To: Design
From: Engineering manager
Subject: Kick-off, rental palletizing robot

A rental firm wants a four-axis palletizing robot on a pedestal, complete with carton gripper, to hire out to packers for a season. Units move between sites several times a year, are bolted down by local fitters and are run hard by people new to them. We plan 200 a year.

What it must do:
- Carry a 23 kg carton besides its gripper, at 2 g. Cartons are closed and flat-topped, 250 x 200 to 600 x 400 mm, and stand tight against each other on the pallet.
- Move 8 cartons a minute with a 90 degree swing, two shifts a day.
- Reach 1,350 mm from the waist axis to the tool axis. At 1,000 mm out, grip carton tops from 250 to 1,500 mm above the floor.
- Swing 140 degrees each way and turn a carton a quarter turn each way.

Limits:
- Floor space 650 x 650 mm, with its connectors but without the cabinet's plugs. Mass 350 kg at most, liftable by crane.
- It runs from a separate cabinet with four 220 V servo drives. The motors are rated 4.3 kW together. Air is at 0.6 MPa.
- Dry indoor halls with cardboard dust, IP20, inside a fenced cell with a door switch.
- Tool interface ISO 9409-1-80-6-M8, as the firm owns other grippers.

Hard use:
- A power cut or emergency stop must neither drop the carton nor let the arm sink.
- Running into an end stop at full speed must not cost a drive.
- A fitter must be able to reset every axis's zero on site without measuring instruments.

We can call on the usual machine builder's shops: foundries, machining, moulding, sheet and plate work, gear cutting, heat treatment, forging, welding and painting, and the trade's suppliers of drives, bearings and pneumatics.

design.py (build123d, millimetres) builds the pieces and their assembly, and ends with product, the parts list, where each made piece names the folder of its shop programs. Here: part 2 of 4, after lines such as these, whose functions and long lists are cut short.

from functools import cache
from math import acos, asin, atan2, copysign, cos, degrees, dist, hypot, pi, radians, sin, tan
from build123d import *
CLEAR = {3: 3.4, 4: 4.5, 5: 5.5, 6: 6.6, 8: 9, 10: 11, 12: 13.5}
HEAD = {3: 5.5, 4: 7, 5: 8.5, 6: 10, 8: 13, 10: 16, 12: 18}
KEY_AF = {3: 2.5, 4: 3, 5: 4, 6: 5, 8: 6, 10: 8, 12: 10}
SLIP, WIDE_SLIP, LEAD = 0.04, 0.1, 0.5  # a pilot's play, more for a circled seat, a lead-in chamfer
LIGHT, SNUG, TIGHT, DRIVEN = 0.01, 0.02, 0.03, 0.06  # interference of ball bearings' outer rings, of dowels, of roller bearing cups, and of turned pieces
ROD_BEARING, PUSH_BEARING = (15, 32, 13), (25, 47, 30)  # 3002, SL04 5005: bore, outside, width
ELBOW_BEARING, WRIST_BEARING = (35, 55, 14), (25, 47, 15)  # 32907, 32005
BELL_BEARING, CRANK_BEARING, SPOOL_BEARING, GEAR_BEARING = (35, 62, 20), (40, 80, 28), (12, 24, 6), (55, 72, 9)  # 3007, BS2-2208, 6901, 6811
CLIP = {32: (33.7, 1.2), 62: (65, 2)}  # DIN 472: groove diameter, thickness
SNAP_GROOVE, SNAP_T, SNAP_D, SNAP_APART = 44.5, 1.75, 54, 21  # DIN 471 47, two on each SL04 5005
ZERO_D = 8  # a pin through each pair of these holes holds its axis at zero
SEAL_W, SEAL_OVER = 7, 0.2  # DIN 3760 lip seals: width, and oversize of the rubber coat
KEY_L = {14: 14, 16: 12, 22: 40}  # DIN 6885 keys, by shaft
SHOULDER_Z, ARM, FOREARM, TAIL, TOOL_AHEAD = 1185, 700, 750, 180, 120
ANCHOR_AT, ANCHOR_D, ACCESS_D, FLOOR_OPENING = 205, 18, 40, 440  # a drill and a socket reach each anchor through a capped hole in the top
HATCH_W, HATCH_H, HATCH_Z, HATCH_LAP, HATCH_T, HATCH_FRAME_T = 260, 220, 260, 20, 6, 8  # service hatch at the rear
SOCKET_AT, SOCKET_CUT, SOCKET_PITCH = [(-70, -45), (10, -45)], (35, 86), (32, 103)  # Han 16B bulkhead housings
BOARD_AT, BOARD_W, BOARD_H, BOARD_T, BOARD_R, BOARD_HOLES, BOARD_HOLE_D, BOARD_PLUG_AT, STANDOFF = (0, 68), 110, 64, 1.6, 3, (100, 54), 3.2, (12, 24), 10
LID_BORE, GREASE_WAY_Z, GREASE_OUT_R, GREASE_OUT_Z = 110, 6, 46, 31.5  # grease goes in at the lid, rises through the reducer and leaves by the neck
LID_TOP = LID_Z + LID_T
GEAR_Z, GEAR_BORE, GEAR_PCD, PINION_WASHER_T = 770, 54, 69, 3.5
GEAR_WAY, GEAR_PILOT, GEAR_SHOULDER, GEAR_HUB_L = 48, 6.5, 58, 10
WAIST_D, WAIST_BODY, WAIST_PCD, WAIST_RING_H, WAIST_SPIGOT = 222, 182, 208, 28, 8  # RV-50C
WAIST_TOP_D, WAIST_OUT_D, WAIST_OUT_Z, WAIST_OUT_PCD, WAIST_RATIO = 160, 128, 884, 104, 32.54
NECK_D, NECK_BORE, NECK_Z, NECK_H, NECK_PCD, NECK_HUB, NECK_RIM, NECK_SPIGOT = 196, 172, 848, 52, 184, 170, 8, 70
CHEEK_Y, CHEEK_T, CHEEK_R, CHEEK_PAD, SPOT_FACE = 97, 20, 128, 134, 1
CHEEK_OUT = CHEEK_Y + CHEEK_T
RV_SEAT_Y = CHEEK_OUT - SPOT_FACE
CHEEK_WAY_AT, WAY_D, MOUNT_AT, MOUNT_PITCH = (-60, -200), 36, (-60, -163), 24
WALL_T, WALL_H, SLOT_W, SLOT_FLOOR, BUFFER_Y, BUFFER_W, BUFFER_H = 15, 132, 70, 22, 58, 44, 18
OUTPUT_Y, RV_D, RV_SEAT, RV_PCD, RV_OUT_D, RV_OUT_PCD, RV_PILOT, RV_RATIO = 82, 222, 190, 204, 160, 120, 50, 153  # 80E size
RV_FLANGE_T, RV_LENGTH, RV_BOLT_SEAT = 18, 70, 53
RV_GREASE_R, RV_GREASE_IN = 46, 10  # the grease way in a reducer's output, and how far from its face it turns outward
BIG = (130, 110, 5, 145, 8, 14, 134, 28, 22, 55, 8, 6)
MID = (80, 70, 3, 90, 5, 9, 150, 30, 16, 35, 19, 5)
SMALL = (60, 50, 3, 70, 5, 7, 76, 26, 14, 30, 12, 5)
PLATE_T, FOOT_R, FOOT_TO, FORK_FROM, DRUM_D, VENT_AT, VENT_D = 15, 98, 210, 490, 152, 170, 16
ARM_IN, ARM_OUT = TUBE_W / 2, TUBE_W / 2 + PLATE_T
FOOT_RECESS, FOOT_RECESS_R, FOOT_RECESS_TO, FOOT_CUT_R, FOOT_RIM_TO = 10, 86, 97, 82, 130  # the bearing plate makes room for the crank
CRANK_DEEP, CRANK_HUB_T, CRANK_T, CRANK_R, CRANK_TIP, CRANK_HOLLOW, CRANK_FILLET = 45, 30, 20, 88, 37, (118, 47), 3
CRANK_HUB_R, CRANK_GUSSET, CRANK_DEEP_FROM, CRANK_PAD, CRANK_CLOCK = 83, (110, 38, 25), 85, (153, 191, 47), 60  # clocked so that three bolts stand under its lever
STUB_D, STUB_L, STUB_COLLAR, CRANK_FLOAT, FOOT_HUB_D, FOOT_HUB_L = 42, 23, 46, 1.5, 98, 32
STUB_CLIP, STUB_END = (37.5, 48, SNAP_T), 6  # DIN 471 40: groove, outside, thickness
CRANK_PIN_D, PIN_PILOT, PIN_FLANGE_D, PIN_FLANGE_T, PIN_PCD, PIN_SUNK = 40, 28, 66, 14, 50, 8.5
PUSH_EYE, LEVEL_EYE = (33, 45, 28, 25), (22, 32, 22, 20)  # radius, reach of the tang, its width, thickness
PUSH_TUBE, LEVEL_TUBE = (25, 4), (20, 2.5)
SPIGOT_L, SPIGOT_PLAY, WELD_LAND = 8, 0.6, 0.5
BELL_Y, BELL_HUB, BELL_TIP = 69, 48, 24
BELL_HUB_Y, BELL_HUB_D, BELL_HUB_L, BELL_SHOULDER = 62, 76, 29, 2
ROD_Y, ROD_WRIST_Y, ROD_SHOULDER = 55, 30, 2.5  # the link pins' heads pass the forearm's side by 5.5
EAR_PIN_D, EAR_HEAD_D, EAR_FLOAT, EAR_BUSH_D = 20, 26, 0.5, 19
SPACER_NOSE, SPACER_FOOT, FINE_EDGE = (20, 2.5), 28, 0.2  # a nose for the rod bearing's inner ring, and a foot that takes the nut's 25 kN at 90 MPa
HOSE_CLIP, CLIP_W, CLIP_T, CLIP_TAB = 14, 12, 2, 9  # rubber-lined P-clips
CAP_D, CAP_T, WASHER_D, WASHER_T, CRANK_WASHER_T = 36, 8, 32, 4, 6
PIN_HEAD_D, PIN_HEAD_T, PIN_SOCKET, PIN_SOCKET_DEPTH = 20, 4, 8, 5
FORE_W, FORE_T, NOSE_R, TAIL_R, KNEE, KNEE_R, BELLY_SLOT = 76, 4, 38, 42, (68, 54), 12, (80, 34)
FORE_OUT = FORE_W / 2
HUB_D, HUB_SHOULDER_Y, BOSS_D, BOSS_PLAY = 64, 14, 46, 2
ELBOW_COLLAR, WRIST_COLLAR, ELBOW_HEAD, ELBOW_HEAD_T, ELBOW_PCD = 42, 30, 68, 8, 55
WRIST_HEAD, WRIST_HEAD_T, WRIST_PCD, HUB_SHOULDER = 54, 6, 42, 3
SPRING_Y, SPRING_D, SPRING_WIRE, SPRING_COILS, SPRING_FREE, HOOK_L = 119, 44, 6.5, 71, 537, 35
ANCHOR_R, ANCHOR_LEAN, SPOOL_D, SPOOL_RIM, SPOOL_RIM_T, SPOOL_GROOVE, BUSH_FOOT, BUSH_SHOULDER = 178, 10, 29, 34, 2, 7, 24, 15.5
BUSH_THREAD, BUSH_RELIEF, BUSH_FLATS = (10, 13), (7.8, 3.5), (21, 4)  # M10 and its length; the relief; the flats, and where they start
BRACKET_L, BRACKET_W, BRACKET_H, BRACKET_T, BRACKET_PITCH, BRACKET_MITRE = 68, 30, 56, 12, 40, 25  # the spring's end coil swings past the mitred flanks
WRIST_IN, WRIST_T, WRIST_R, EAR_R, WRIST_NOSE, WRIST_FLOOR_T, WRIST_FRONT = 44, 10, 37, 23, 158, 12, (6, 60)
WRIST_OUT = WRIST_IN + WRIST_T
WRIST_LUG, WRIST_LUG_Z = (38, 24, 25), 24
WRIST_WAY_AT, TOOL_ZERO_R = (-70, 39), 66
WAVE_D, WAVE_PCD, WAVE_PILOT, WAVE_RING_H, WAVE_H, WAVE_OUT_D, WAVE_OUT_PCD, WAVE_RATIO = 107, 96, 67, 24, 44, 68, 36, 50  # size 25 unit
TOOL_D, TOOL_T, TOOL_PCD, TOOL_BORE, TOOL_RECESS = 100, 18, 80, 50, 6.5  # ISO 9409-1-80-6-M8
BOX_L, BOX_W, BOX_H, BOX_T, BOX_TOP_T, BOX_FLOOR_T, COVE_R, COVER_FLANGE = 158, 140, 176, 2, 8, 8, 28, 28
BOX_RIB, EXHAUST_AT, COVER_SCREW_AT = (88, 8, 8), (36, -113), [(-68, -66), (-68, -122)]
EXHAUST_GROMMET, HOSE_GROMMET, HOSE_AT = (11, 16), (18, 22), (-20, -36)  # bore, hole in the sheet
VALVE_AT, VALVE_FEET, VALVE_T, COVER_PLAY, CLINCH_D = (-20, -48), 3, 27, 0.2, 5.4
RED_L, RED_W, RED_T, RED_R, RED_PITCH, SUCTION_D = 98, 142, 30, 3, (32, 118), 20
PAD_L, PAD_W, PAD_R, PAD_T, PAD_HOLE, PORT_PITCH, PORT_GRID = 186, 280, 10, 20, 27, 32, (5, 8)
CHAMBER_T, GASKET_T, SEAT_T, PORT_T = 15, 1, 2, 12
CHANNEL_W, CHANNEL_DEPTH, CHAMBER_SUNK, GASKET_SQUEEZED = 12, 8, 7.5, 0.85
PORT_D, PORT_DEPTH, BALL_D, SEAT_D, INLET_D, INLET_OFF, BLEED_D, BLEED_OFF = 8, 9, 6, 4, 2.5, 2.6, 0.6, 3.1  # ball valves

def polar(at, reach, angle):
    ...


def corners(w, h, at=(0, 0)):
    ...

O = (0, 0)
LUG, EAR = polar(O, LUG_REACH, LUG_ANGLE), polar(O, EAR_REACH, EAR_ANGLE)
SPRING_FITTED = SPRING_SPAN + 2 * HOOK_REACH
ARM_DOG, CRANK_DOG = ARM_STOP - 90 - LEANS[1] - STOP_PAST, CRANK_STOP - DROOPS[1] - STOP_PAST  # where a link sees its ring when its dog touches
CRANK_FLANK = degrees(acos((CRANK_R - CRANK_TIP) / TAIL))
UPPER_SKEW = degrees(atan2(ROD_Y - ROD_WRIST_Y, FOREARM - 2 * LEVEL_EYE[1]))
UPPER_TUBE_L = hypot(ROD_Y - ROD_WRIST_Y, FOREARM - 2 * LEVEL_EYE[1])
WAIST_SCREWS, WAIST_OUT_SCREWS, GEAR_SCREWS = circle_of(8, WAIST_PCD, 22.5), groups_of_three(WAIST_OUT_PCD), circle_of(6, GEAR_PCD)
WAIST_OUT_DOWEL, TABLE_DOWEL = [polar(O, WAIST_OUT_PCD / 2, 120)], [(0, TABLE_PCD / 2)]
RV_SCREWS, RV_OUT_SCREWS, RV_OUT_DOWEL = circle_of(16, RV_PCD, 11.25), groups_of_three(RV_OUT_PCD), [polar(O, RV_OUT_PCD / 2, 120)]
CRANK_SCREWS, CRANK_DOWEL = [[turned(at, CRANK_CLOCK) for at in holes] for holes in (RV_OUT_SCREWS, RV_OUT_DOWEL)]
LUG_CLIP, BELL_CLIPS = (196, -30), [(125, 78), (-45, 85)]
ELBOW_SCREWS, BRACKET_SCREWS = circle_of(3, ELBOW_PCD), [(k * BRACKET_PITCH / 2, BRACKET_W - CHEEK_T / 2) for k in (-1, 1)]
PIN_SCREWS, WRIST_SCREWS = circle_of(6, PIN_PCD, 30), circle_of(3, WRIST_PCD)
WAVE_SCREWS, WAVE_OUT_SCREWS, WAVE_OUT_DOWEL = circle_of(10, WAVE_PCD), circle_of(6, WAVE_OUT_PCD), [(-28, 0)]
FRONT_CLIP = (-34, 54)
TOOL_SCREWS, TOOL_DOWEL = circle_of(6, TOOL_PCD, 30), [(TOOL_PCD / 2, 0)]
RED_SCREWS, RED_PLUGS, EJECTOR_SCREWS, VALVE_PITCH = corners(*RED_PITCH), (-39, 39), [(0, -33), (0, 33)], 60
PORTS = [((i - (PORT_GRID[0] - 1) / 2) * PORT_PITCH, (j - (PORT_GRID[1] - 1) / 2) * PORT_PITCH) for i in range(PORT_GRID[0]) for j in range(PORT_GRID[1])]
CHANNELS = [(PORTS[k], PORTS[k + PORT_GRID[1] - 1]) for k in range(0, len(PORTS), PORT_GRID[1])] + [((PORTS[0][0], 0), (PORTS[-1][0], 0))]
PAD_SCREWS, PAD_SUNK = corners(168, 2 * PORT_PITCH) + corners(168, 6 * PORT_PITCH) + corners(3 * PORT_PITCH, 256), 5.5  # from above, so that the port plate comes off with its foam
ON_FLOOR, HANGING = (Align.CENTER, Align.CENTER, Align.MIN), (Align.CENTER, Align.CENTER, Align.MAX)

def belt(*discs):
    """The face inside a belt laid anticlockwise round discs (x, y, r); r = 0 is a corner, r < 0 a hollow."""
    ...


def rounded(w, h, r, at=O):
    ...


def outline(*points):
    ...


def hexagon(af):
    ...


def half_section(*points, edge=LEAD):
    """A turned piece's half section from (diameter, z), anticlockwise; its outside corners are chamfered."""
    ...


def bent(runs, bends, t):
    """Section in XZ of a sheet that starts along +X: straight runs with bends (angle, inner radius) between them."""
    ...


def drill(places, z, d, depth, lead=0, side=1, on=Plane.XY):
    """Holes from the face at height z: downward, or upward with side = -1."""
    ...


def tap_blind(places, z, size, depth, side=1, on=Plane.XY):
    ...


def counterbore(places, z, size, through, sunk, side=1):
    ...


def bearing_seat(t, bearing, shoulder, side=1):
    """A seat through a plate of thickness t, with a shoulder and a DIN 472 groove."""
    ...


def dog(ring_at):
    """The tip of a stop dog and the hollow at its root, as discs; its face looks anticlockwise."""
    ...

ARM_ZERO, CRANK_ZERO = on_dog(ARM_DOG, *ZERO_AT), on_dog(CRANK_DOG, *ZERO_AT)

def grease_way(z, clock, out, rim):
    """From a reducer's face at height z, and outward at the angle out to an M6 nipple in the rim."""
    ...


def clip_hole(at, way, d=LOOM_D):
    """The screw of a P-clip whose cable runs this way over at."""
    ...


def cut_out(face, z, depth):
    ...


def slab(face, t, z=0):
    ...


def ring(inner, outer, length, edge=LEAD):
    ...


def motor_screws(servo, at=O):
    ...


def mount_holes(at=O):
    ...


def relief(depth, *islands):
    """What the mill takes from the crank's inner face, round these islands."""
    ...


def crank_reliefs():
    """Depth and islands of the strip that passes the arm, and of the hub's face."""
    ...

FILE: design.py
def make_crank():
    hollow_x, hollow = CRANK_HOLLOW
    with BuildPart() as p:
        slab(belt((TAIL, 0, CRANK_TIP), (0, 0, CRANK_R), (*polar(O, CRANK_R + 41, 152), -40), *dog(CRANK_DOG), (0, 0, CRANK_R), (hollow_x, -CRANK_TIP - hollow, -hollow)), CRANK_DEEP)
        for cut in crank_reliefs():
            add(relief(*cut), mode=Mode.SUBTRACT)
        drill([CRANK_ZERO], CRANK_DEEP, ZERO_D, CRANK_DEEP, LEAD)
        drill(CRANK_DOWEL, CRANK_DEEP, 12 - SNUG, CRANK_HUB_T, LEAD)
        drill([O], CRANK_DEEP - CRANK_HUB_T, STUB_D, CRANK_HUB_T, LEAD, -1)
        drill([O], CRANK_DEEP, RV_PILOT, 6, LEAD)
        drill(CRANK_SCREWS, CRANK_DEEP, 12, CRANK_HUB_T)
        drill([(TAIL, 0)], 0, PIN_PILOT, CRANK_DEEP, LEAD, -1)
        counterbore([(TAIL + x, y) for x, y in PIN_SCREWS], CRANK_DEEP, 8, CRANK_DEEP, PIN_SUNK)
        grease_way(CRANK_DEEP, CRANK_CLOCK, CRANK_FLANK, CRANK_R)
    return p.part


def make_crank_stub():
    seat, w = CRANK_BEARING[0] + LIGHT, CRANK_BEARING[2]
    gap = OUTPUT_Y - CRANK_HUB_T - ARM_OUT + FOOT_RECESS
    with BuildPart() as p:
        revolve(half_section((0, -STUB_L), (STUB_D + DRIVEN, -STUB_L), (STUB_D + DRIVEN, 0), (STUB_COLLAR, 0), (STUB_COLLAR, gap), (seat, gap), (seat, gap + w + STUB_END), (0, gap + w + STUB_END)), Axis.Z)
        with Locations((0, 0, gap + w)):
            add(ring(*STUB_CLIP[:2], STUB_CLIP[2] + 0.1, 0), mode=Mode.SUBTRACT)
    return p.part


def make_crank_pin():
    d, _, w = PUSH_BEARING
    mid, pilot = OUTPUT_Y - CRANK_DEEP, PIN_PILOT - SLIP
    with BuildPart() as p:
        revolve(half_section((0, -12), (pilot, -12), (pilot, 0), (PIN_FLANGE_D, 0), (PIN_FLANGE_D, PIN_FLANGE_T), (CRANK_PIN_D, PIN_FLANGE_T), (CRANK_PIN_D, mid - w / 2 - 3), (WASHER_D, mid - w / 2 - 3),
                             (WASHER_D, mid - w / 2), (d, mid - w / 2), (d, mid + w / 2 - 0.2), (0, mid + w / 2 - 0.2)), Axis.Z)
        drill(PIN_SCREWS, PIN_FLANGE_T, 8, PIN_FLANGE_T)
        tap_blind([O], mid + w / 2 - 0.2, 8, 21)
    return p.part


def sunk_washer(d, t):
    """For an M8 screw ISO 10642."""
    with BuildPart() as p:
        revolve(half_section((CLEAR[8], 0), (d, 0), (d, t), (17.9, t), (CLEAR[8], t - 4.45)), Axis.Z)
    return p.part


def make_end_cap():
    return sunk_washer(CAP_D, CAP_T)


def make_crank_washer():  # its screw is sunk, to pass the arm's bumper
    return sunk_washer(WASHER_D, CRANK_WASHER_T)


def make_pin_washer():
    return ring(CLEAR[8], WASHER_D, WASHER_T)


def rod_eye_face(r, tang, w, spare=0):
    """spare: the length that the spigot is milled from."""
    return belt((0, 0, r), (tang, -w / 2, 0), *[(tang + spare, k * w / 2, 0) for k in (-1, 1) if spare], (tang, w / 2, 0))


def rod_eye(eye, tube):
    _, reach, _, t = eye
    with BuildPart() as p:
        slab(rod_eye_face(*eye[:3]), t)
        with Locations(Location((reach - 2, 0, t / 2), (0, 90, 0))):
            add(ring(0, tube[0] - 2 * tube[1] - SPIGOT_PLAY, SPIGOT_L + 2, 0))
    return p.part


@cache
def make_push_rod_eye():
    """Spot-faced to fit between its bearing's snap rings."""
    t = PUSH_EYE[3]
    with BuildPart() as p:
        add(rod_eye(PUSH_EYE, PUSH_TUBE))
        for z, way in ((t, 1), (0, -1)):
            drill([O], z, SNAP_D + 6, (t - SNAP_APART) / 2, side=way)
        drill([O], (t + SNAP_APART) / 2, PUSH_BEARING[1] - TIGHT, t, LEAD)
    return p.part


@cache
def make_levelling_eye():
    with BuildPart() as p:
        add(rod_eye(LEVEL_EYE, LEVEL_TUBE))
        bearing_seat(LEVEL_EYE[3], ROD_BEARING, ROD_SHOULDER)
    return p.part


def rod_tube(tube, length):
    d, wall = tube
    bore, bevel = d - 2 * wall, wall - WELD_LAND
    with BuildPart() as p:
        revolve(half_section((bore, 0), (d - 2 * bevel, 0), (d, bevel), (d, length - bevel), (d - 2 * bevel, length), (bore, length), edge=0), Axis.Z)
    return p.part


def make_push_rod_tube():
    return rod_tube(PUSH_TUBE, ARM - 2 * PUSH_EYE[1])


def make_lower_rod_tube():
    return rod_tube(LEVEL_TUBE, ARM - 2 * LEVEL_EYE[1])


UPPER_GAP = (LEVEL_TUBE[0] / 2 - LEVEL_TUBE[1] + WELD_LAND) * tan(radians(UPPER_SKEW))


def make_upper_rod_tube():
    """It runs 2 degrees askew, within the spigots' play."""
    return rod_tube(LEVEL_TUBE, UPPER_TUBE_L - 2 * UPPER_GAP)


def make_bell_crank():
    with BuildPart() as p:
        slab(belt((0, 0, BELL_HUB), (*LUG, BELL_TIP), (30, 250, -150), (*EAR, BELL_TIP), (-72, 8, BELL_TIP)), PLATE_T)
        cut_out(belt((-56, 48, 7), (30, 68, 7), (-66, 86, 7)), PLATE_T, PLATE_T)
        drill([O], PLATE_T, BELL_HUB_D + 0.4, PLATE_T)
        drill([LUG, EAR], 0, ROD_BEARING[0], PLATE_T, LEAD, -1)
        drill([clip_hole(at, 0) for at in BELL_CLIPS], PLATE_T, 6, PLATE_T)
    return p.part


def make_bell_hub():
    with BuildPart() as p:
        add(ring(BELL_BEARING[1] - 4, BELL_HUB_D, BELL_HUB_L))
        bearing_seat(BELL_HUB_L, BELL_BEARING, BELL_SHOULDER)
    return p.part


ROD_BEARING_Y = ROD_Y - LEVEL_EYE[3] / 2 + ROD_SHOULDER
EAR_BEARING_Y = ROD_BEARING_Y - ROD_Y + ROD_WRIST_Y
LINK_GRIP, EAR_GRIP, PIN_THREAD, EAR_THREAD = BELL_Y + PLATE_T - ROD_BEARING_Y, 2 * WRIST_OUT + EAR_FLOAT, 19, 23
NUT_WASHER, EAR_WASHER = (13, 24, 2.5), (13, 30, 6)  # ISO 7089, and a thick DIN 7349 that bridges the ear's bush


def link_pin(grip, thread, *head):
    """A pin with this head and an M12 end; a key in its socket holds it while the nut is drawn."""
    d = ROD_BEARING[0] - 0.01
    with BuildPart() as p:
        revolve(half_section((0, -PIN_HEAD_T), *head, (d, head[-1][1]), (d, grip - 4), (9.6, grip - 4), (9.6, grip), (12, grip), (12, grip + thread), (0, grip + thread)), Axis.Z)
        drill([O], -PIN_HEAD_T, PIN_SOCKET + 0.2, PIN_SOCKET_DEPTH + 2, side=-1)
        cut_out(hexagon(PIN_SOCKET), PIN_SOCKET_DEPTH - PIN_HEAD_T, PIN_SOCKET_DEPTH)
    return p.part


@cache
def make_link_pin():
    return link_pin(LINK_GRIP, PIN_THREAD, (PIN_HEAD_D, -PIN_HEAD_T), (PIN_HEAD_D, 0))


def make_ear_pin():
    """Its shoulder clamps the bearing to the far side; in the near side it slides."""
    return link_pin(EAR_GRIP, EAR_THREAD, (EAR_HEAD_D, -PIN_HEAD_T), (EAR_HEAD_D, 0), (EAR_PIN_D - SLIP, 0), (EAR_PIN_D - SLIP, WRIST_OUT + EAR_FLOAT + EAR_BEARING_Y))


def spacer_section(length):
    """From the plate at z = 0 down to a rod's bearing: the outside of foot and nose."""
    nose, reach = SPACER_NOSE
    return [(nose, -length), (nose, reach - length), (SPACER_FOOT, reach - length), (SPACER_FOOT, 0)]


@cache
def make_link_spacer():
    bore, length = ROD_BEARING[0] + 0.2, BELL_Y - ROD_BEARING_Y - ROD_BEARING[2]
    with BuildPart() as p:
        revolve(half_section((bore, -length), *spacer_section(length), (bore, 0), edge=FINE_EDGE), Axis.Z)
    return p.part


def make_ear_bush():
    bore, length, d = ROD_BEARING[0] + SLIP, WRIST_IN - EAR_BEARING_Y - ROD_BEARING[2], EAR_BUSH_D + TIGHT
    with BuildPart() as p:
        revolve(half_section((bore, -length), *spacer_section(length), (d, 0), (d, WRIST_T - 0.5), (bore, WRIST_T - 0.5), edge=FINE_EDGE), Axis.Z)
    return p.part


# ======================================================================== forearm
def slope(a, b):
    """Direction and length of the line that touches the discs a and b from above."""
    span = dist(a[:2], b[:2])
    return degrees(atan2(b[1] - a[1], b[0] - a[0]) + pi / 2 - acos((b[2] - a[2]) / span)), (span**2 - (b[2] - a[2]) ** 2) ** 0.5


NOSE_DISC, KNEE_DISC, TAIL_DISC = (-FOREARM, 0, NOSE_R), (*KNEE, KNEE_R), (TAIL, TAIL_R - NOSE_R, TAIL_R)
(RISE, RISE_L), (FALL, FALL_L) = slope(NOSE_DISC, KNEE_DISC), slope(KNEE_DISC, TAIL_DISC)
FORE_TOP = ([RISE_L, FALL_L], [(RISE - FALL, KNEE_R - FORE_T)])
FORE_IN_W, BULKHEAD_X, BULKHEAD_H = FORE_W - 2 * FORE_T, 46, 94


@cache
def make_forearm_side():
    with BuildPart() as p:
        slab(belt(TAIL_DISC, KNEE_DISC, NOSE_DISC), FORE_T)
        drill([O, (-FOREARM, 0)], FORE_T, HUB_D + 0.4, FORE_T)
        drill([(TAIL, 0)], FORE_T, BOSS_D + 0.4, FORE_T)
    return p.part


def make_forearm_top():
    with BuildPart() as p:
        extrude(bent(*FORE_TOP, FORE_T), FORE_IN_W, dir=(0, 1, 0))
    return p.part


def make_forearm_bottom():
    with BuildPart() as p:
        slab(rounded(FOREARM + TAIL, FORE_IN_W, 0, ((TAIL - FOREARM) / 2, 0)), FORE_T)
        cut_out(rounded(TAIL, BELLY_SLOT[1], 8, (BELLY_SLOT[0] + TAIL / 2, 0)), FORE_T, FORE_T)  # for the push rod
    return p.part


def make_forearm_bulkhead():
    with BuildPart() as p:
        slab(rounded(FORE_IN_W, BULKHEAD_H, 3, (0, BULKHEAD_H / 2)), FORE_T)
    return p.part


def hub(bearing):
    with BuildPart() as p:
        add(ring(bearing[1] - 2 * HUB_SHOULDER, HUB_D, FORE_W))
        drill([O], FORE_W, bearing[1] - TIGHT, FORE_OUT - HUB_SHOULDER_Y, LEAD)
        drill([O], 0, bearing[1] - TIGHT, FORE_OUT - HUB_SHOULDER_Y, LEAD, -1)
    return p.part


def make_elbow_hub():
    return hub(ELBOW_BEARING)


def make_wrist_hub():
    return hub(WRIST_BEARING)


BOSS_Y = PUSH_BEARING[2] / 2


def near_tail_blank():
    """Its land bears on the bearing's inner ring only."""
    t = FORE_OUT - BOSS_Y
    with BuildPart() as p:
        revolve(half_section(O, (WASHER_D, 0), (WASHER_D, BOSS_PLAY), (BOSS_D, BOSS_PLAY), (BOSS_D, t), (0, t)), Axis.Z)
    return p.part


def make_near_tail_boss():
    t = FORE_OUT - BOSS_Y
    with BuildPart() as p:
        add(near_tail_blank())
        drill([O], t, PUSH_BEARING[0], t)
        drill([O], t, WASHER_D + 1, WASHER_T)
    return p.part


def make_far_tail_boss():
    t = FORE_OUT - BOSS_Y - BOSS_PLAY
    with BuildPart() as p:
        add(ring(0, BOSS_D, t))
        drill([O], t, WASHER_D, t, LEAD)
    return p.part


def make_tail_pin():
    """Its shoulder clamps the bearing to the near boss; in the far one it slides."""
    d, shoulder, end = PUSH_BEARING[0] - 0.01, FORE_OUT - BOSS_Y, FORE_W - WASHER_T - 0.2
    with BuildPart() as p:
        revolve(half_section((0, 0), (WASHER_D - SLIP, 0), (WASHER_D - SLIP, shoulder), (d, shoulder), (d, end), (0, end)), Axis.Z)
        tap_blind([O], end, 8, 18)
    return p.part


ELBOW_IN, WRIST_BEARING_OUT = HUB_SHOULDER_Y + ELBOW_BEARING[2], HUB_SHOULDER_Y + WRIST_BEARING[2]
BELL_BEARING_Y = BELL_HUB_Y + BELL_SHOULDER
SHAFT_END, LOCKNUT_T = CHEEK_OUT - BRACKET_W + BRACKET_T, 9
LOCKNUT_Y = BELL_BEARING_Y + BELL_BEARING[2] + 2.5
THREAD_END = LOCKNUT_Y + LOCKNUT_T + 0.5


# Elbow and wrist pivot: the locknut (25 kN) or the end cap (15 kN) clamps both plates of the fork, the sleeves, the cones and their spacer into one column.
# Friction alone then holds 7.5 kN at each plate of the elbow, for 4.8 when the waist stops. Each fork is welded on a gauge 0.2 wider than its column, and is drawn shut
def make_elbow_shaft():
    d, head = ELBOW_BEARING[0] - 0.01, -ARM_OUT - ELBOW_HEAD_T
    with BuildPart() as p:
        revolve(half_section((0, -SHAFT_END), (BUSH_FOOT, -SHAFT_END), (BUSH_FOOT, head), (ELBOW_HEAD, head), (ELBOW_HEAD, -ARM_OUT), (d, -ARM_OUT),
                             (d, LOCKNUT_Y - 4), (32.6, LOCKNUT_Y - 4), (32.6, LOCKNUT_Y - 0.5), (35, LOCKNUT_Y - 0.5), (35, THREAD_END), (BUSH_FOOT, THREAD_END), (BUSH_FOOT, SHAFT_END), (0, SHAFT_END)), Axis.Z)  # M35 x 1.5
        for k in (-1, 1):
            tap_blind([O], k * SHAFT_END, BUSH_THREAD[0], BUSH_THREAD[1] + 3, k)
        drill(ELBOW_SCREWS, -ARM_OUT, CLEAR[5], ELBOW_HEAD_T)
    return p.part


def cone_spacer(bearing, collar, stock=0):
    """Ground to suit its two bearings, it sets their preload; its belt keeps it in the middle of the hub until the shaft is in."""
    bore, wide, end = bearing[0] + 0.2, bearing[1] - 2 * HUB_SHOULDER - 1, HUB_SHOULDER_Y + stock
    with BuildPart() as p:
        revolve(half_section((bore, -end), (collar, -end), (collar, 3 - HUB_SHOULDER_Y), (wide, 3 - HUB_SHOULDER_Y), (wide, HUB_SHOULDER_Y - 3), (collar, HUB_SHOULDER_Y - 3), (collar, end), (bore, end)), Axis.Z)
    return p.part


def make_elbow_cone_spacer(stock=0):
    return cone_spacer(ELBOW_BEARING, ELBOW_COLLAR, stock)


def make_wrist_cone_spacer(stock=0):
    return cone_spacer(WRIST_BEARING, WRIST_COLLAR + 2, stock)


def make_elbow_sleeve():
    return ring(ELBOW_BEARING[0] + 0.05, ELBOW_COLLAR - SLIP, ARM_IN - ELBOW_IN)


def make_fork_spacer():
    return ring(ELBOW_BEARING[0] + 0.05, ELBOW_COLLAR, BELL_BEARING_Y - ARM_OUT, FINE_EDGE)


def make_bell_spacer():
    return ring(ELBOW_BEARING[0] + 0.05, ELBOW_COLLAR, LOCKNUT_Y - BELL_BEARING_Y - BELL_BEARING[2], FINE_EDGE)


def make_wrist_shaft():
    """Its head is screwed to the far side; it ends short of the end cap, which bears on the near side."""
    d, end, head = WRIST_BEARING[0] - 0.01, WRIST_OUT - 1, -WRIST_OUT - WRIST_HEAD_T
    with BuildPart() as p:
        revolve(half_section((0, head), (WRIST_HEAD, head), (WRIST_HEAD, -WRIST_OUT), (d, -WRIST_OUT), (d, end), (0, end)), Axis.Z)
        tap_blind([O], end, 8, 19)
        drill(WRIST_SCREWS, -WRIST_OUT, CLEAR[5], WRIST_HEAD_T)
    return p.part


def make_wrist_sleeve():
    return ring(WRIST_BEARING[0] + 0.05, WRIST_COLLAR - SLIP, WRIST_IN - WRIST_BEARING_OUT, FINE_EDGE)


# ======================================================================== springs
@cache
def make_spring_bracket():
    with BuildPart() as p:
        section = outline(O, (BRACKET_W, 0), (BRACKET_W, BRACKET_T), (BRACKET_T, BRACKET_T), (BRACKET_T, BRACKET_H), (0, BRACKET_H))
        extrude(section.moved(Plane.YZ.location), BRACKET_L / 2, both=True)
        for k in (-1, 1):
            split(bisect_by=Plane((k * BRACKET_L / 2, 0, 0), z_dir=(k * cos(radians(BRACKET_MITRE)), 0, sin(radians(BRACKET_MITRE)))), keep=Keep.BOTTOM)
        drill(BRACKET_SCREWS, BRACKET_T, CLEAR[8], BRACKET_T)
        drill([(0, ANCHOR_R - CHEEK_PAD)], 0, BUSH_THREAD[0], BRACKET_T, on=Plane.XZ)
    return p.part


SPOOL_FROM = SPRING_Y - SPOOL_BEARING[2] / 2 - SHAFT_END
SPOOL_TO = SPOOL_FROM + SPOOL_BEARING[2]


BUSH_FOOT_L = SPOOL_FROM - SPOOL_RIM_T - 1


def spool_bush_blank():
    (size, length), (neck, neck_l), d = BUSH_THREAD, BUSH_RELIEF, SPOOL_BEARING[0] - 0.01
    with BuildPart() as p:
        revolve(half_section((0, -length), (size, -length), (size, -neck_l), (neck, -neck_l), (neck, 0), (BUSH_FOOT, 0), (BUSH_FOOT, BUSH_FOOT_L), (BUSH_SHOULDER, BUSH_FOOT_L), (BUSH_SHOULDER, SPOOL_FROM),
                             (d, SPOOL_FROM), (d, SPOOL_TO - 0.2), (0, SPOOL_TO - 0.2)), Axis.Z)
        tap_blind([O], SPOOL_TO - 0.2, 6, 13)
    return p.part


@cache
def make_spool_bush():
    """Screwed down by its own thread, it holds spool and spring while the washer is off."""
    across, start = BUSH_FLATS
    with BuildPart() as p:
        add(spool_bush_blank())
        for k in (-1, 1):
            cut_out(rounded(BUSH_FOOT, BUSH_FOOT, 0, (k * (across + BUSH_FOOT) / 2, 0)), BUSH_FOOT_L, BUSH_FOOT_L - start)
    return p.part


@cache
def make_hook_spool():
    """Swivels on its ball bearing with the spring's hook."""
    seat, lip, rim = SPOOL_BEARING[1] - LIGHT, SPOOL_BEARING[1] - 3, (SPOOL_BEARING[2] - SPOOL_GROOVE) / 2
    with BuildPart() as p:
        revolve(half_section((lip, rim - SPOOL_RIM_T), (SPOOL_RIM, rim - SPOOL_RIM_T), (SPOOL_RIM, rim), (SPOOL_D, rim), (SPOOL_D, rim + SPOOL_GROOVE), (seat, rim + SPOOL_GROOVE), (seat, 0), (lip, 0)), Axis.Z)
    return p.part


@cache
def make_hook_washer():
    """Its nose clamps the bearing's inner ring; its rim keeps the hook on."""
    with BuildPart() as p:
        revolve(half_section((CLEAR[6], 0), (BUSH_SHOULDER, 0), (BUSH_SHOULDER, 1), (SPOOL_RIM, 1), (SPOOL_RIM, 1 + WASHER_T), (CLEAR[6], 1 + WASHER_T)), Axis.Z)
    return p.part


@cache
def make_balance_spring():
    r = (SPRING_D - SPRING_WIRE) / 2
    with BuildPart() as p:
        with Locations((0, 0, HOOK_L)):
            add(ring(SPRING_D - 2 * SPRING_WIRE, SPRING_D, SPRING_FITTED - 2 * HOOK_L, 0))
        for z, k in ((r, 1), (SPRING_FITTED - r, -1)):
            revolve(Face(Wire.make_circle(SPRING_WIRE / 2, Plane((r, 0, z)))), Axis((0, 0, z), (0, k, 0)), 250)
            with Locations((-0.6 * r, 0, z + k * r)):
                Box(0.8 * r, SPRING_WIRE - 1, SPRING_WIRE - 1)  # where the hook leaves the last coil
        Cylinder(SPRING_D, SPRING_FITTED, align=ON_FLOOR, mode=Mode.INTERSECT)
    return p.part

# ======================================================================== wrist
def wrist_side(ear_hole):
    with BuildPart() as p:
        slab(belt((0, 0, WRIST_R), (*EAR, EAR_R), (6 - WRIST_NOSE, 12, 12), (-WRIST_NOSE, -WRIST_R, 0)), WRIST_T)
        drill([O], WRIST_T, WRIST_BEARING[0], WRIST_T, LEAD)
        drill([EAR], WRIST_T, ear_hole, WRIST_T, LEAD)
    return p.part


def make_near_wrist_side():
    return wrist_side(EAR_PIN_D)


def make_far_wrist_side():
    with BuildPart() as p:
        add(wrist_side(EAR_BUSH_D))
        drill(WRIST_SCREWS, WRIST_T, 5, WRIST_T)
        drill([WRIST_WAY_AT], WRIST_T, WAY_D, WRIST_T)
    return p.part


def make_wrist_floor():
    with BuildPart() as p:
        slab(belt((WRIST_OUT - 2, 4 - WRIST_OUT, 5), (WRIST_OUT - 2, WRIST_OUT - 4, 5), (-12, 10, WRIST_OUT - 9), (-12, -10, WRIST_OUT - 9)), WRIST_FLOOR_T)
        drill([O], WRIST_FLOOR_T, SMALL[1], WRIST_FLOOR_T, LEAD)
        drill([O], 0, WAVE_PILOT, 2.5, LEAD, -1)
        tap_blind(motor_screws(SMALL), WRIST_FLOOR_T, 5, 6.2)
        tap_blind(WAVE_SCREWS, 0, 5, 7.5, -1)
    return p.part


def make_wrist_front():
    with BuildPart() as p:
        slab(rounded(2 * WRIST_IN, WRIST_FRONT[1], 0, (0, WRIST_FRONT[1] / 2)), WRIST_FRONT[0])
        drill([clip_hole(FRONT_CLIP, -90, HOSE_CLIP)], WRIST_FRONT[0], 6, WRIST_FRONT[0])
    return p.part


def make_wrist_lug():
    length, height, t = WRIST_LUG
    with BuildPart() as p:
        slab(belt((0, 0, 0), (0, height, 0), (5 - length, height - 5, 5), (5 - length, 5, 5)), t)
        drill([(WRIST_NOSE - TOOL_AHEAD - TOOL_ZERO_R, t / 2)], 0, ZERO_D, height, on=Plane.XZ)
    return p.part


def make_tool_flange():
    with BuildPart() as p:
        revolve(half_section((20, TOOL_RECESS), (TOOL_BORE, TOOL_RECESS), (TOOL_BORE, 0), (TOOL_D, 0), (TOOL_D, TOOL_T + 2), (WAVE_OUT_D, TOOL_T + 2), (WAVE_OUT_D, TOOL_T), (20, TOOL_T)), Axis.Z)
        counterbore(WAVE_OUT_SCREWS, TOOL_RECESS, 6, TOOL_T - TOOL_RECESS, 6.5, -1)
        drill(TOOL_SCREWS, 0, 8, TOOL_T + 2, side=-1)
        drill(TOOL_DOWEL, 0, 8 - SNUG, 9, LEAD, -1)
        drill(WAVE_OUT_DOWEL, TOOL_T, 6 - SNUG, 8)
    return p.part


def make_centring_ring():
    """Pressed into the gripper, it comes off with it and leaves the flange's screws free."""
    with BuildPart() as p:
        revolve(half_section((40, 2 - BOX_TOP_T), (TOOL_BORE + DRIVEN, 2 - BOX_TOP_T), (TOOL_BORE + DRIVEN, -1), (TOOL_BORE - SLIP, 0), (TOOL_BORE - SLIP, 5), (40, 5)), Axis.Z)
    return p.part


# ======================================================================== gripper
BOX_IN_W, WAIST_X = BOX_W - 2 * BOX_T, BOX_L / 2 - COVE_R
COVE_Z = BOX_FLOOR_T - BOX_H
PANEL_H = BOX_H - BOX_FLOOR_T - COVE_R - BOX_T - BOX_TOP_T
COVE = ([0, 0], [(90, COVE_R)])
COVER = ([COVER_FLANGE - 2 * BOX_T, BOX_IN_W - 2 * COVER_PLAY - 4 * BOX_T, COVER_FLANGE - 2 * BOX_T], [(90, BOX_T), (90, BOX_T)])
COVER_H, HOSE_UP = PANEL_H - 1, HOSE_AT[1] - VALVE_AT[1]


@cache
def make_gripper_side():
    with BuildPart() as p:
        slab(rounded(BOX_L, BOX_H, 0, (0, -BOX_H / 2)), BOX_T)
        for k in (-1, 1):
            cut_out(rounded(2 * COVE_R, 4 * COVE_R, COVE_R - 0.001, (k * BOX_L / 2, COVE_Z - COVE_R)), BOX_T, BOX_T)
        drill(COVER_SCREW_AT, BOX_T, CLEAR[4], BOX_T)
        drill([EXHAUST_AT], BOX_T, EXHAUST_GROMMET[1], BOX_T)
    return p.part


@cache
def make_gripper_cove():
    with BuildPart() as p:
        extrude(bent(*COVE, BOX_T), BOX_IN_W, dir=(0, 1, 0))
    return p.part


@cache
def make_gripper_rib():
    with BuildPart() as p:
        slab(outline(O, (BOX_RIB[1], 0), (2, BOX_RIB[0]), (0, BOX_RIB[0])), BOX_RIB[2])
    return p.part


def make_gripper_back():
    with BuildPart() as p:
        slab(rounded(BOX_IN_W, PANEL_H, 0, (0, PANEL_H / 2)), BOX_T)
    return p.part


def make_gripper_top():
    with BuildPart() as p:
        slab(rounded(BOX_L, BOX_IN_W, 0), BOX_TOP_T)
        drill([O], BOX_TOP_T, TOOL_BORE, BOX_TOP_T, LEAD)
        drill(TOOL_SCREWS, BOX_TOP_T, CLEAR[8], BOX_TOP_T)
        drill(TOOL_DOWEL, BOX_TOP_T, 8 + SLIP, BOX_TOP_T, LEAD)
        drill([(-TOOL_ZERO_R, 0)], BOX_TOP_T, ZERO_D, BOX_TOP_T, LEAD)
    return p.part


def make_gripper_floor():
    with BuildPart() as p:
        slab(rounded(2 * WAIST_X, BOX_IN_W, 0), BOX_FLOOR_T)
        cut_out(rounded(84, 96, 12), BOX_FLOOR_T, BOX_FLOOR_T)
        drill(RED_SCREWS, BOX_FLOOR_T, 6, BOX_FLOOR_T)
    return p.part


# The cover in the gripper's frame: it starts at the tip of its near flange.
COVER_PLACE = Plane((COVER_FLANGE - BOX_L / 2, COVER_PLAY - BOX_IN_W / 2, -BOX_TOP_T - 0.5 - COVER_H), x_dir=(-1, 0, 0), z_dir=(0, 1, 0)).location


def make_gripper_cover():
    own = lambda plane: Plane(COVER_PLACE.inverse() * plane.location)
    with BuildPart() as p:
        extrude(bent(*COVER, BOX_T), COVER_H, dir=(0, 1, 0))
        drill(COVER_SCREW_AT, BOX_W / 2, CLINCH_D, BOX_W, on=own(Plane.XZ))
        drill([(VALVE_AT[0], VALVE_AT[1] + k * VALVE_PITCH / 2) for k in (-1, 1)], -BOX_L / 2, CLEAR[4], BOX_T, side=-1, on=own(Plane.YZ))
        drill([HOSE_AT], -BOX_L / 2, HOSE_GROMMET[1], BOX_T, side=-1, on=own(Plane.YZ))
    return p.part


def make_red_spacer():
    with BuildPart() as p:
        slab(rounded(RED_L, RED_W, RED_R), RED_T)
        drill([O], RED_T, SUCTION_D, RED_T)
        drill([O], RED_T, 26, 1.5)
        drill([O], 0, 26, 1.5, side=-1)
        drill(RED_SCREWS, RED_T, CLEAR[6], RED_T)
        tap_blind(EJECTOR_SCREWS, RED_T, 5, 12)
        for k in (-1, 1):
            tap_blind([(x, RED_T - 6) for x in RED_PLUGS], k * RED_W / 2, 4, 8, k, Plane.XZ)  # blanked; for a carton sensor's bracket
    return p.part


def make_chamber_plate():
    """A channel over each row of ports, and one across them; the lands between carry the seat plate against the vacuum."""
    with BuildPart() as p:
        slab(rounded(PAD_L, PAD_W, PAD_R), CHAMBER_T)
        for ends in CHANNELS:
            cut_out(belt(*[(x, y, CHANNEL_W / 2) for x, y in ends]), CHANNEL_DEPTH, CHANNEL_DEPTH)
        drill([O], CHAMBER_T, SUCTION_D, CHAMBER_T)
        counterbore(RED_SCREWS, 0, 6, CHAMBER_T, CHAMBER_SUNK, -1)  # shut off by the gasket
        counterbore(PAD_SCREWS, CHAMBER_T, 5, CHAMBER_T, PAD_SUNK)
    return p.part


def make_chamber_gasket():
    with BuildPart() as p:
        slab(rounded(PAD_L, PAD_W, PAD_R), GASKET_T)
        drill(PORTS, GASKET_T, PORT_D, GASKET_T)
        drill(PAD_SCREWS, GASKET_T, CLEAR[5], GASKET_T)
    return p.part


def make_seat_plate():
    """A bleed hole passes each seat: a port that has shut is pumped down once it is covered, and its ball drops."""
    with BuildPart() as p:
        slab(rounded(PAD_L, PAD_W, PAD_R), SEAT_T)
        drill(PORTS, SEAT_T, SEAT_D, SEAT_T)
        drill([(x - BLEED_OFF, y) for x, y in PORTS], SEAT_T, BLEED_D, SEAT_T)
        drill(PAD_SCREWS, SEAT_T, CLEAR[5], SEAT_T)
    return p.part


def make_port_plate():
    with BuildPart() as p:
        slab(rounded(PAD_L, PAD_W, PAD_R), PORT_T)
        drill(PORTS, PORT_T, PORT_D, PORT_DEPTH)
        drill([(x + INLET_OFF, y) for x, y in PORTS], PORT_T, INLET_D, PORT_T)
        drill(PAD_SCREWS, PORT_T, 5, PORT_T)
    return p.part


def make_foam_pad():
    with BuildPart() as p:
        slab(rounded(PAD_L - 2, PAD_W - 2, PAD_R), PAD_T)
        drill(PORTS, PAD_T, PAD_HOLE, PAD_T)
    return p.part


# ======================================================================== bought parts
@cache
def make_screw(size, length):  # ISO 4762
    with BuildPart() as p:
        revolve(half_section((0, -length), (size, -length), (size, 0), (HEAD[size], 0), (HEAD[size], size), (0, size)), Axis.Z)
        cut_out(hexagon(KEY_AF[size]), size, 0.55 * size)
    return p.part


@cache
def make_button_screw(size, length):  # ISO 7380
    with BuildPart() as p:
        revolve(half_section((0, -length), (size, -length), (size, 0), (1.9 * size, 0), (1.9 * size, 0.08 * size), (1.72 * size, 0.22 * size), (0.8 * size, 0.55 * size), (0, 0.55 * size), edge=0), Axis.Z)
        cut_out(hexagon(0.6 * size), 0.55 * size, 0.3 * size)
    return p.part


@cache
def make_sunk_screw(size, length):  # ISO 10642
    with BuildPart() as p:
        revolve(half_section((0, -length), (size, -length), (size, -0.62 * size), (2.24 * size, 0), (0, 0), edge=0), Axis.Z)
        cut_out(hexagon(0.6 * size), 0, 0.44 * size)
    return p.part


@cache
def make_pin_nut():  # ISO 7040, M12
    with BuildPart() as p:
        slab(hexagon(18), 10.8)
        revolve(half_section((0, 10.8), (16.9, 10.8), (16.9, 13.2), (14.4, 14.4), (0, 14.4), edge=0), Axis.Z)
        drill([O], 14.4, 12, 14.4)
    return p.part


@cache
def make_clinch_nut():  # M4
    with BuildPart() as p:
        revolve(half_section((4, -0.9), (CLINCH_D, -0.9), (CLINCH_D, 0), (7.9, 0), (7.9, 2), (4, 2), edge=0), Axis.Z)
    return p.part


def make_locknut():  # KMK 7: its set screw presses a threaded insert on the shaft
    with BuildPart() as p:
        add(ring(35, 52, LOCKNUT_T, 1))
        with PolarLocations(26, 4, 45):
            Box(4, 5, LOCKNUT_T, align=ON_FLOOR, mode=Mode.SUBTRACT)
        drill([(0, LOCKNUT_T / 2)], 26, 5, 1, on=Plane.YZ)
        drill([(0, LOCKNUT_T / 2)], 25, 2.5, 2.5, on=Plane.YZ)
    return p.part


def make_dowel(d, length):
    return ring(0, d, length, d / 10)


def raceway(bearing):
    # Where a bearing's two rings meet, as (diameter, z); the rolling elements count to the inner ring
    d, outside, w = bearing
    low, high = d + 0.32 * (outside - d), d + 0.7 * (outside - d)
    if bearing in (ELBOW_BEARING, WRIST_BEARING):
        return [(low + 2, 0), (high, w)]
    return [(low, 0), (low, w / 4), (high, w / 4), (high, 0.75 * w), (low, 0.75 * w), (low, w)]


@cache
def make_inner_ring(bearing):
    with BuildPart() as p:
        revolve(half_section((bearing[0], 0), *raceway(bearing), (bearing[0], bearing[2]), edge=0), Axis.Z)
    return p.part


@cache
def make_outer_ring(bearing):
    _, outside, w = bearing
    with BuildPart() as p:
        revolve(half_section((outside, 0), (outside, w), *[(d + SLIP, z) for d, z in reversed(raceway(bearing))], edge=0.3), Axis.Z)
        if bearing is PUSH_BEARING:
            with Locations((0, 0, (w + SNAP_APART) / 2), (0, 0, (w - SNAP_APART) / 2 - SNAP_T)):
                add(ring(SNAP_GROOVE, SNAP_D, SNAP_T, 0), mode=Mode.SUBTRACT)
    return p.part


@cache
def make_snap_ring(groove=SNAP_GROOVE, outside=SNAP_D, t=SNAP_T):
    with BuildPart() as p:
        add(ring(groove, outside, t, 0))
        cut_out(rounded(outside, 5, 0, (-outside / 2, 0)), t, t)
    return p.part


@cache
def make_circlip(bore):
    groove, t = CLIP[bore]
    with BuildPart() as p:
        add(ring(bore - 4.5, groove, t, 0))
        cut_out(rounded(bore, bore / 4, 0, (-bore / 2, 0)), t, t)
    return p.part


@cache
def make_lip_seal(shaft, seat):
    outside = seat + SEAL_OVER
    with BuildPart() as p:
        revolve(half_section((shaft + 3, 0), (outside, 0), (outside, SEAL_W), (outside - 2, SEAL_W), (outside - 2, 1.5), (shaft + 4, 1.5), (shaft + 3, 5.5), (shaft, 5.5), (shaft, 4), edge=0), Axis.Z)
    return p.part


@cache
def make_o_ring(bore, cord):
    with BuildPart() as p:
        Torus((bore + cord) / 2, cord / 2)
    return p.part


def key_span(servo):
    return servo[9] - 2 - KEY_L[servo[8]], servo[9] - 2


@cache
def make_key(servo):  # DIN 6885
    (a, b), w = key_span(servo), servo[11]
    with BuildPart() as p:
        slab(rounded(w, w, 0, (servo[8] / 2 - 0.1 * w, 0)), b - a, a)
    return p.part


def sockets(servo):
    """Where a servo's power and encoder sockets stand, and their threads, which differ so that the plugs can't be swapped."""
    frame, body, cap = servo[0], servo[6], servo[7]
    if servo is MID:
        return [(Location((0, y, -body - cap), (180, 0, 0)), d) for y, d in ((16, 17), (-16, 12))]
    aside = lambda r, z: Location((0, -r, -z), (90, 0, 0))
    power, signal, ahead = (17, 12, 12) if servo is SMALL else (23, 17, 16)
    return [(aside(frame / 2, body - ahead), power), (aside(0.42 * frame, body + cap / 2), signal)]


@cache
def make_servo_stator(servo):
    """Frame with winding, front bearing and power socket; the shaft points along +Z."""
    frame, spigot, high, _, screw, flange, body, _, shaft, *_ = servo
    with BuildPart() as p:
        slab(rounded(frame, frame, frame / 12), flange, -flange)
        slab(rounded(frame, frame, frame / 8), body - flange, -body)
        for x, y in motor_screws(servo):
            cut_out(rounded(frame, frame, HEAD[screw] / 2 + 1, [v + copysign(frame / 2 - HEAD[screw] / 2 - 1, v) for v in (x, y)]), -flange, body)
        Cylinder((spigot - SLIP) / 2, high, align=ON_FLOOR)
        drill([O], high, shaft + 3.1, body + high)
        drill([O], -body, 0.55 * frame, body - flange - 4, side=-1)
        drill([O], -body, 0.76 * frame, 0.24 * body, side=-1)
        drill(motor_screws(servo), 0, CLEAR[screw], flange)
        if servo is not MID:
            place, d = sockets(servo)[0]
            with Locations(place):
                Cylinder(d / 2, 12, align=ON_FLOOR)
    return p.part


@cache
def make_servo_rotor(servo):
    frame, _, _, _, _, flange, body, cap, shaft, length, collar, key = servo
    core, journal, (a, b) = 0.55 * frame - 1, shaft + 3, key_span(servo)
    with BuildPart() as p:
        revolve(half_section((0, -body - cap / 2), (10, -body - cap / 2), (10, -body), (journal, -body), (journal, -0.74 * body), (core, -0.74 * body), (core, -flange - 5), (journal, -flange - 5),
                             (journal, collar), (shaft - 0.01, collar), (shaft - 0.01, length), (0, length)), Axis.Z)
        cut_out(rounded(key, key, 0, (shaft / 2 - 0.1 * key, 0)), b, b - a)
        drill([O], length, key, 16)
    return p.part


@cache
def make_servo_brake(servo):
    """The brake with the rear bearing; on the small servo, the bearing shield alone."""
    return ring(servo[8] + 3.1, 0.76 * servo[0], 0.24 * servo[6])


@cache
def make_servo_encoder(servo):
    frame, body, cap = servo[0], servo[6], servo[7]
    with BuildPart() as p:
        with Locations((0, 0, -body)):
            Cylinder(0.42 * frame, cap, align=HANGING)
        fillet(p.edges().sort_by(Axis.Z)[0], frame / 20)
        drill([O], -body, 0.7 * frame, cap - 4)
        with Locations((0, 0, -body - cap + 4)):
            Cylinder(0.2 * frame, cap - 6, align=ON_FLOOR)
        drill([O], -body, 10.1, cap / 2 + 1)
        for place, d in sockets(servo)[servo is not MID:]:
            with Locations(place * Pos(0, 0, -6)):
                Cylinder(d / 2, 18, align=ON_FLOOR)
    return p.part


PLUG_L, ANGLED_L = {12: 34, 17: 56, 23: 78}, 26


@cache
def make_plug(d):
    with BuildPart() as p:
        revolve(half_section((d, 2), (d + 4, 2), (d + 4, 16), (d + 1, 16), (d + 1, PLUG_L[d] - 8), (0.7 * d, PLUG_L[d]), (0, PLUG_L[d]), (0, 12), (d, 12)), Axis.Z)
    return p.part


def angled_at(d):
    return 14 + d / 2


def make_angled_plug(d):
    """Its lead leaves along -X."""
    with BuildPart() as p:
        revolve(half_section((d, 2), (d + 4, 2), (d + 4, 13), (d + 1, 13), (d + 1, 14 + d), (0, 14 + d), (0, 12), (d, 12)), Axis.Z)
        with Locations(Location((0, 0, angled_at(d)), (0, -90, 0))):
            Cylinder(0.4 * d, ANGLED_L, align=ON_FLOOR)
    return p.part


def make_waist_reducer_case():
    body = WAIST_BODY - SLIP
    with BuildPart() as p:
        revolve(half_section((WAIST_OUT_D + 0.2, -WAIST_SPIGOT + 1), (body, -WAIST_SPIGOT + 1), (body, 0), (WAIST_D, 0), (WAIST_D, WAIST_RING_H), (body, WAIST_RING_H), (body, NECK_Z - LID_TOP - 2),
                             (WAIST_TOP_D, NECK_Z - LID_TOP - 2), (WAIST_TOP_D, 64), (WAIST_OUT_D + 8.2, 64), (WAIST_OUT_D + 8.2, 56), (WAIST_OUT_D + 0.2, 56)), Axis.Z)
        drill(WAIST_SCREWS, WAIST_RING_H, CLEAR[8], WAIST_RING_H)
    return p.part


def make_waist_reducer_output():
    top, d = WAIST_OUT_Z - LID_TOP, WAIST_OUT_D - SLIP
    with BuildPart() as p:
        revolve(half_section((60.2, -5), (d, -5), (d, 56.1), (d + 8, 56.1), (d + 8, 64), (d, 64), (d, top), (50, top), (50, 30), (60.2, 30), (60.2, 20), (76.2, 20), (76.2, 8), (60.2, 8)), Axis.Z)
        drill(WAIST_OUT_SCREWS, top, 10, 18)
        drill(WAIST_OUT_DOWEL, top, 10 + SLIP, 16, LEAD)
        drill([(GREASE_OUT_R, 0)], top, 8, top + 5)
    return p.part


def make_waist_reducer_input():
    with BuildPart() as p:
        revolve(half_section((GEAR_WAY, -6), (GEAR_BORE - SLIP, -6), (GEAR_BORE - SLIP, 0), (82, 0), (82, 12), (60, 12), (60, 34.1), (76, 34.1), (76, 45.9), (60, 45.9), (60, 55.9), (GEAR_WAY, 55.9)), Axis.Z)
        drill(GEAR_SCREWS, 12, 5, 12)
    return p.part


@cache
def make_shoulder_reducer_case():
    a, seat = RV_SEAT_Y - OUTPUT_Y, RV_SEAT - SLIP
    b = a + RV_FLANGE_T
    with BuildPart() as p:
        revolve(half_section((RV_OUT_D + 0.2, 8), (seat, 8), (seat, a), (RV_D, a), (RV_D, b), (seat, b), (seat, b + 8), (seat - 3.1, b + 8), (seat - 3.1, b + 10.7), (seat, b + 10.7), (seat, RV_LENGTH),
                             (RV_OUT_D + 0.2, RV_LENGTH), (RV_OUT_D + 0.2, 48), (RV_OUT_D + 14.2, 48), (RV_OUT_D + 14.2, 26), (RV_OUT_D + 0.2, 26), edge=0.3), Axis.Z)
        drill(RV_SCREWS, b, CLEAR[8], RV_FLANGE_T)
    return p.part


@cache
def make_shoulder_reducer_output():
    top = RV_LENGTH - 4
    with BuildPart() as p:
        revolve(half_section((0, -5), (RV_PILOT - SLIP, -5), (RV_PILOT - SLIP, 0), (RV_OUT_D, 0), (RV_OUT_D, 26.1), (RV_OUT_D + 14, 26.1), (RV_OUT_D + 14, 47.9), (RV_OUT_D, 47.9), (RV_OUT_D, top), (40, top),
                             (40, 24), (26, 24), (26, 6), (0, 6)), Axis.Z)
        drill(RV_OUT_SCREWS, top, CLEAR[12], top)
        drill(RV_OUT_SCREWS, top, 20, top - RV_BOLT_SEAT)
        drill(RV_OUT_DOWEL, 0, 12 + SLIP, 15, LEAD, -1)
        drill([(RV_GREASE_R, 0)], top, 8, top)
    return p.part


INPUT_NOSE = 14


def make_reducer_input(motor_y):
    top, tip = motor_y - OUTPUT_Y - BIG[10], motor_y - OUTPUT_Y - BIG[9] - 1
    with BuildPart() as p:
        revolve(half_section((CLEAR[6], INPUT_NOSE), (24, INPUT_NOSE), (24, tip - 8), (38, tip - 8), (38, top), (BIG[8], top), (BIG[8], tip), (CLEAR[6], tip)), Axis.Z)
        cut_out(rounded(BIG[11], BIG[11], 0, (BIG[8] / 2 - 0.2, 0)), top, top - tip)
    return p.part


def make_wave_case():
    with BuildPart() as p:
        revolve(half_section((WAVE_OUT_D + 0.2, 3 - WAVE_H), (84, 3 - WAVE_H), (84, -WAVE_RING_H), (WAVE_D, -WAVE_RING_H), (WAVE_D, 0), (WAVE_PILOT - SLIP, 0), (WAVE_PILOT - SLIP, 2.2), (26.1, 2.2),
                             (26.1, -0.9), (63.2, -0.9), (63.2, -29.9), (WAVE_OUT_D + 0.2, -29.9)), Axis.Z)
        drill(WAVE_SCREWS, 0, CLEAR[5], WAVE_RING_H)
    return p.part


def make_wave_output():
    with BuildPart() as p:
        revolve(half_section((0, -WAVE_H), (WAVE_OUT_D - SLIP, -WAVE_H), (WAVE_OUT_D - SLIP, -30), (63, -30), (63, -1), (61, -1), (61, -28), (0, -28), edge=0.3), Axis.Z)
        drill(WAVE_OUT_SCREWS, -WAVE_H, 6, 14, side=-1)
        drill(WAVE_OUT_DOWEL, -WAVE_H, 6 + SLIP, 9, LEAD, -1)
    return p.part


def make_wave_generator():
    """It runs in the unit's own bearings; the motor's keyed shaft slides in from above."""
    floor = WRIST_FLOOR_T - SMALL[9] - 2
    with BuildPart() as p:
        revolve(half_section((0, -27.9), (26, -27.9), (26, -14), (60.8, -14), (60.8, -1), (26, -1), (26, -0.1), (SMALL[8], -0.1), (SMALL[8], floor), (0, floor), edge=0.3), Axis.Z)
        cut_out(rounded(SMALL[11], SMALL[11], 0, (SMALL[8] / 2 - 0.2, 0)), 0, -floor)
    return p.part


@cache
def make_grease_nipple(size):  # DIN 71412 A, M6 or M8 x 1
    with BuildPart() as p:
        revolve(half_section((0, -5.5), (size, -5.5), (size, 0), (4.5, 0), (4.5, 6), (6.5, 8), (4, 10.5), (0, 10.5), edge=0), Axis.Z)
        slab(hexagon(size + 1), 3.5)
    return p.part


def make_anchor_cap():
    with BuildPart() as p:
        revolve(half_section((ACCESS_D - 6, 0), (ACCESS_D - 6, -10), (ACCESS_D - 1, -10), (ACCESS_D + 1, -7), (ACCESS_D + 1, 0), (ACCESS_D + 4, 0), (ACCESS_D + 4, 1), (0, 1), (0, 0), edge=0), Axis.Z)
    return p.part


@cache
def make_panel_socket():
    with BuildPart() as p:
        slab(rounded(43, 113, 4), 4)
        slab(rounded(41, 93, 4), 25, 4)
        slab(rounded(34, 84, 3), 18, -18)
        cut_out(rounded(34, 84, 3), 29, 14)
        cut_out(rounded(4, 6, 0, (17, 20)), 29, 14)  # key
        drill(corners(*SOCKET_PITCH), 4, CLEAR[4], 4)
    return p.part


@cache
def make_cord_grip():
    """A connector's grip frame: the leads are tied between its two bars."""
    with BuildPart() as p:
        for k in (-1, 1):
            slab(rounded(18, 4, 0, (0, k * 39)), 26, -44)
            slab(rounded(4, 82, 0, (k * 7, 0)), 8, -44)
    return p.part


def make_earth_terminal():
    with BuildPart() as p:
        slab(belt((0, 0, 5), (-10, 0, 2.5)), 1)
        slab(rounded(8, 5, 0, (-14, 0)), 5)
        drill([O], 1, CLEAR[5], 1)
    return p.part


@cache
def make_cable_bush(hole, length=WALL_T):
    with BuildPart() as p:
        revolve(half_section((hole - 4, -length), (hole + 0.6, -length), (hole + 0.6, 0), (hole + 6, 0), (hole + 6, 2), (hole - 4, 2)), Axis.Z)
    return p.part


@cache
def make_cable_clip(d):
    """A P-clip round a cable that runs along X."""
    with BuildPart() as p:
        with Locations(Location((-CLIP_W / 2, 0, d / 2 + CLIP_T), (0, 90, 0))):
            add(ring(d, d + 2 * CLIP_T - 0.2, CLIP_W, 0))
        slab(rounded(CLIP_W, d / 2 + CLIP_TAB + CLIP_W / 2, 1, (0, (d / 2 + CLIP_TAB + CLIP_W / 2) / 2)), CLIP_T)
        drill([clip_hole(O, 0, d)], CLIP_T, CLEAR[6], CLIP_T)
    return p.part


@cache
def make_tie_mount():
    """The leads are tied to its tongue, so that the waist's twist stays below it."""
    with BuildPart() as p:
        slab(rounded(MOUNT_PITCH + 14, 14, 3), 3)
        slab(rounded(10, 4, 0), 28)
        slab(rounded(13, 4, 0), 3, 25)
        drill(mount_holes(), 3, CLEAR[6], 3)
    return p.part


def make_air_inlet():
    with BuildPart() as p:
        revolve(half_section((6, -20), (16, -20), (16, 0), (15, 0), (15, 20), (6, 20)), Axis.Z)
        slab(hexagon(19), 6)
        drill([O], 20, 6, 40)
    return p.part


@cache
def make_standoff():
    with BuildPart() as p:
        slab(hexagon(5.5), STANDOFF)
        Cylinder(1.5, HATCH_T, align=HANGING)
        drill([O], STANDOFF, 3, 7)
    return p.part


def make_ejector():
    with BuildPart() as p:
        slab(rounded(40, 80, 4), 6)
        slab(rounded(40, 52, 4), 70, 6)
        with Locations((0, 12, 76)):
            Cylinder(12, 40, align=ON_FLOOR)  # silencer
        with Locations((0, -14, 76)):
            Cylinder(7, 12, align=ON_FLOOR)  # air inlet
        drill([O], 0, SUCTION_D, 60, side=-1)
        drill([(0, 6)], 116, 8, 60)
        drill(EJECTOR_SCREWS, 6, CLEAR[5], 6)
    return p.part


def make_valve():
    """Its two feet stand on z = 0."""
    with BuildPart() as p:
        slab(rounded(22, 72, 2), VALVE_T - VALVE_FEET, VALVE_FEET)
        for k in (-1, 1):
            slab(rounded(22, 9, 2, (0, k * VALVE_PITCH / 2)), VALVE_FEET)
        with Locations((0, HOSE_UP + 3, VALVE_FEET)):
            Cylinder(5.5, 8 + VALVE_FEET, align=HANGING)
        drill([(0, k * VALVE_PITCH / 2) for k in (-1, 1)], 0, 4, 10, side=-1)
    return p.part


@cache
def make_grommet(bore, hole):
    with BuildPart() as p:
        revolve(half_section((bore, -BOX_T - 1.5), (hole + 1, -BOX_T - 1.5), (hole + 2, -BOX_T), (hole, -BOX_T), (hole, 0), (hole + 5, 0), (hole + 4, 2), (bore, 2), edge=0), Axis.Z)
    return p.part
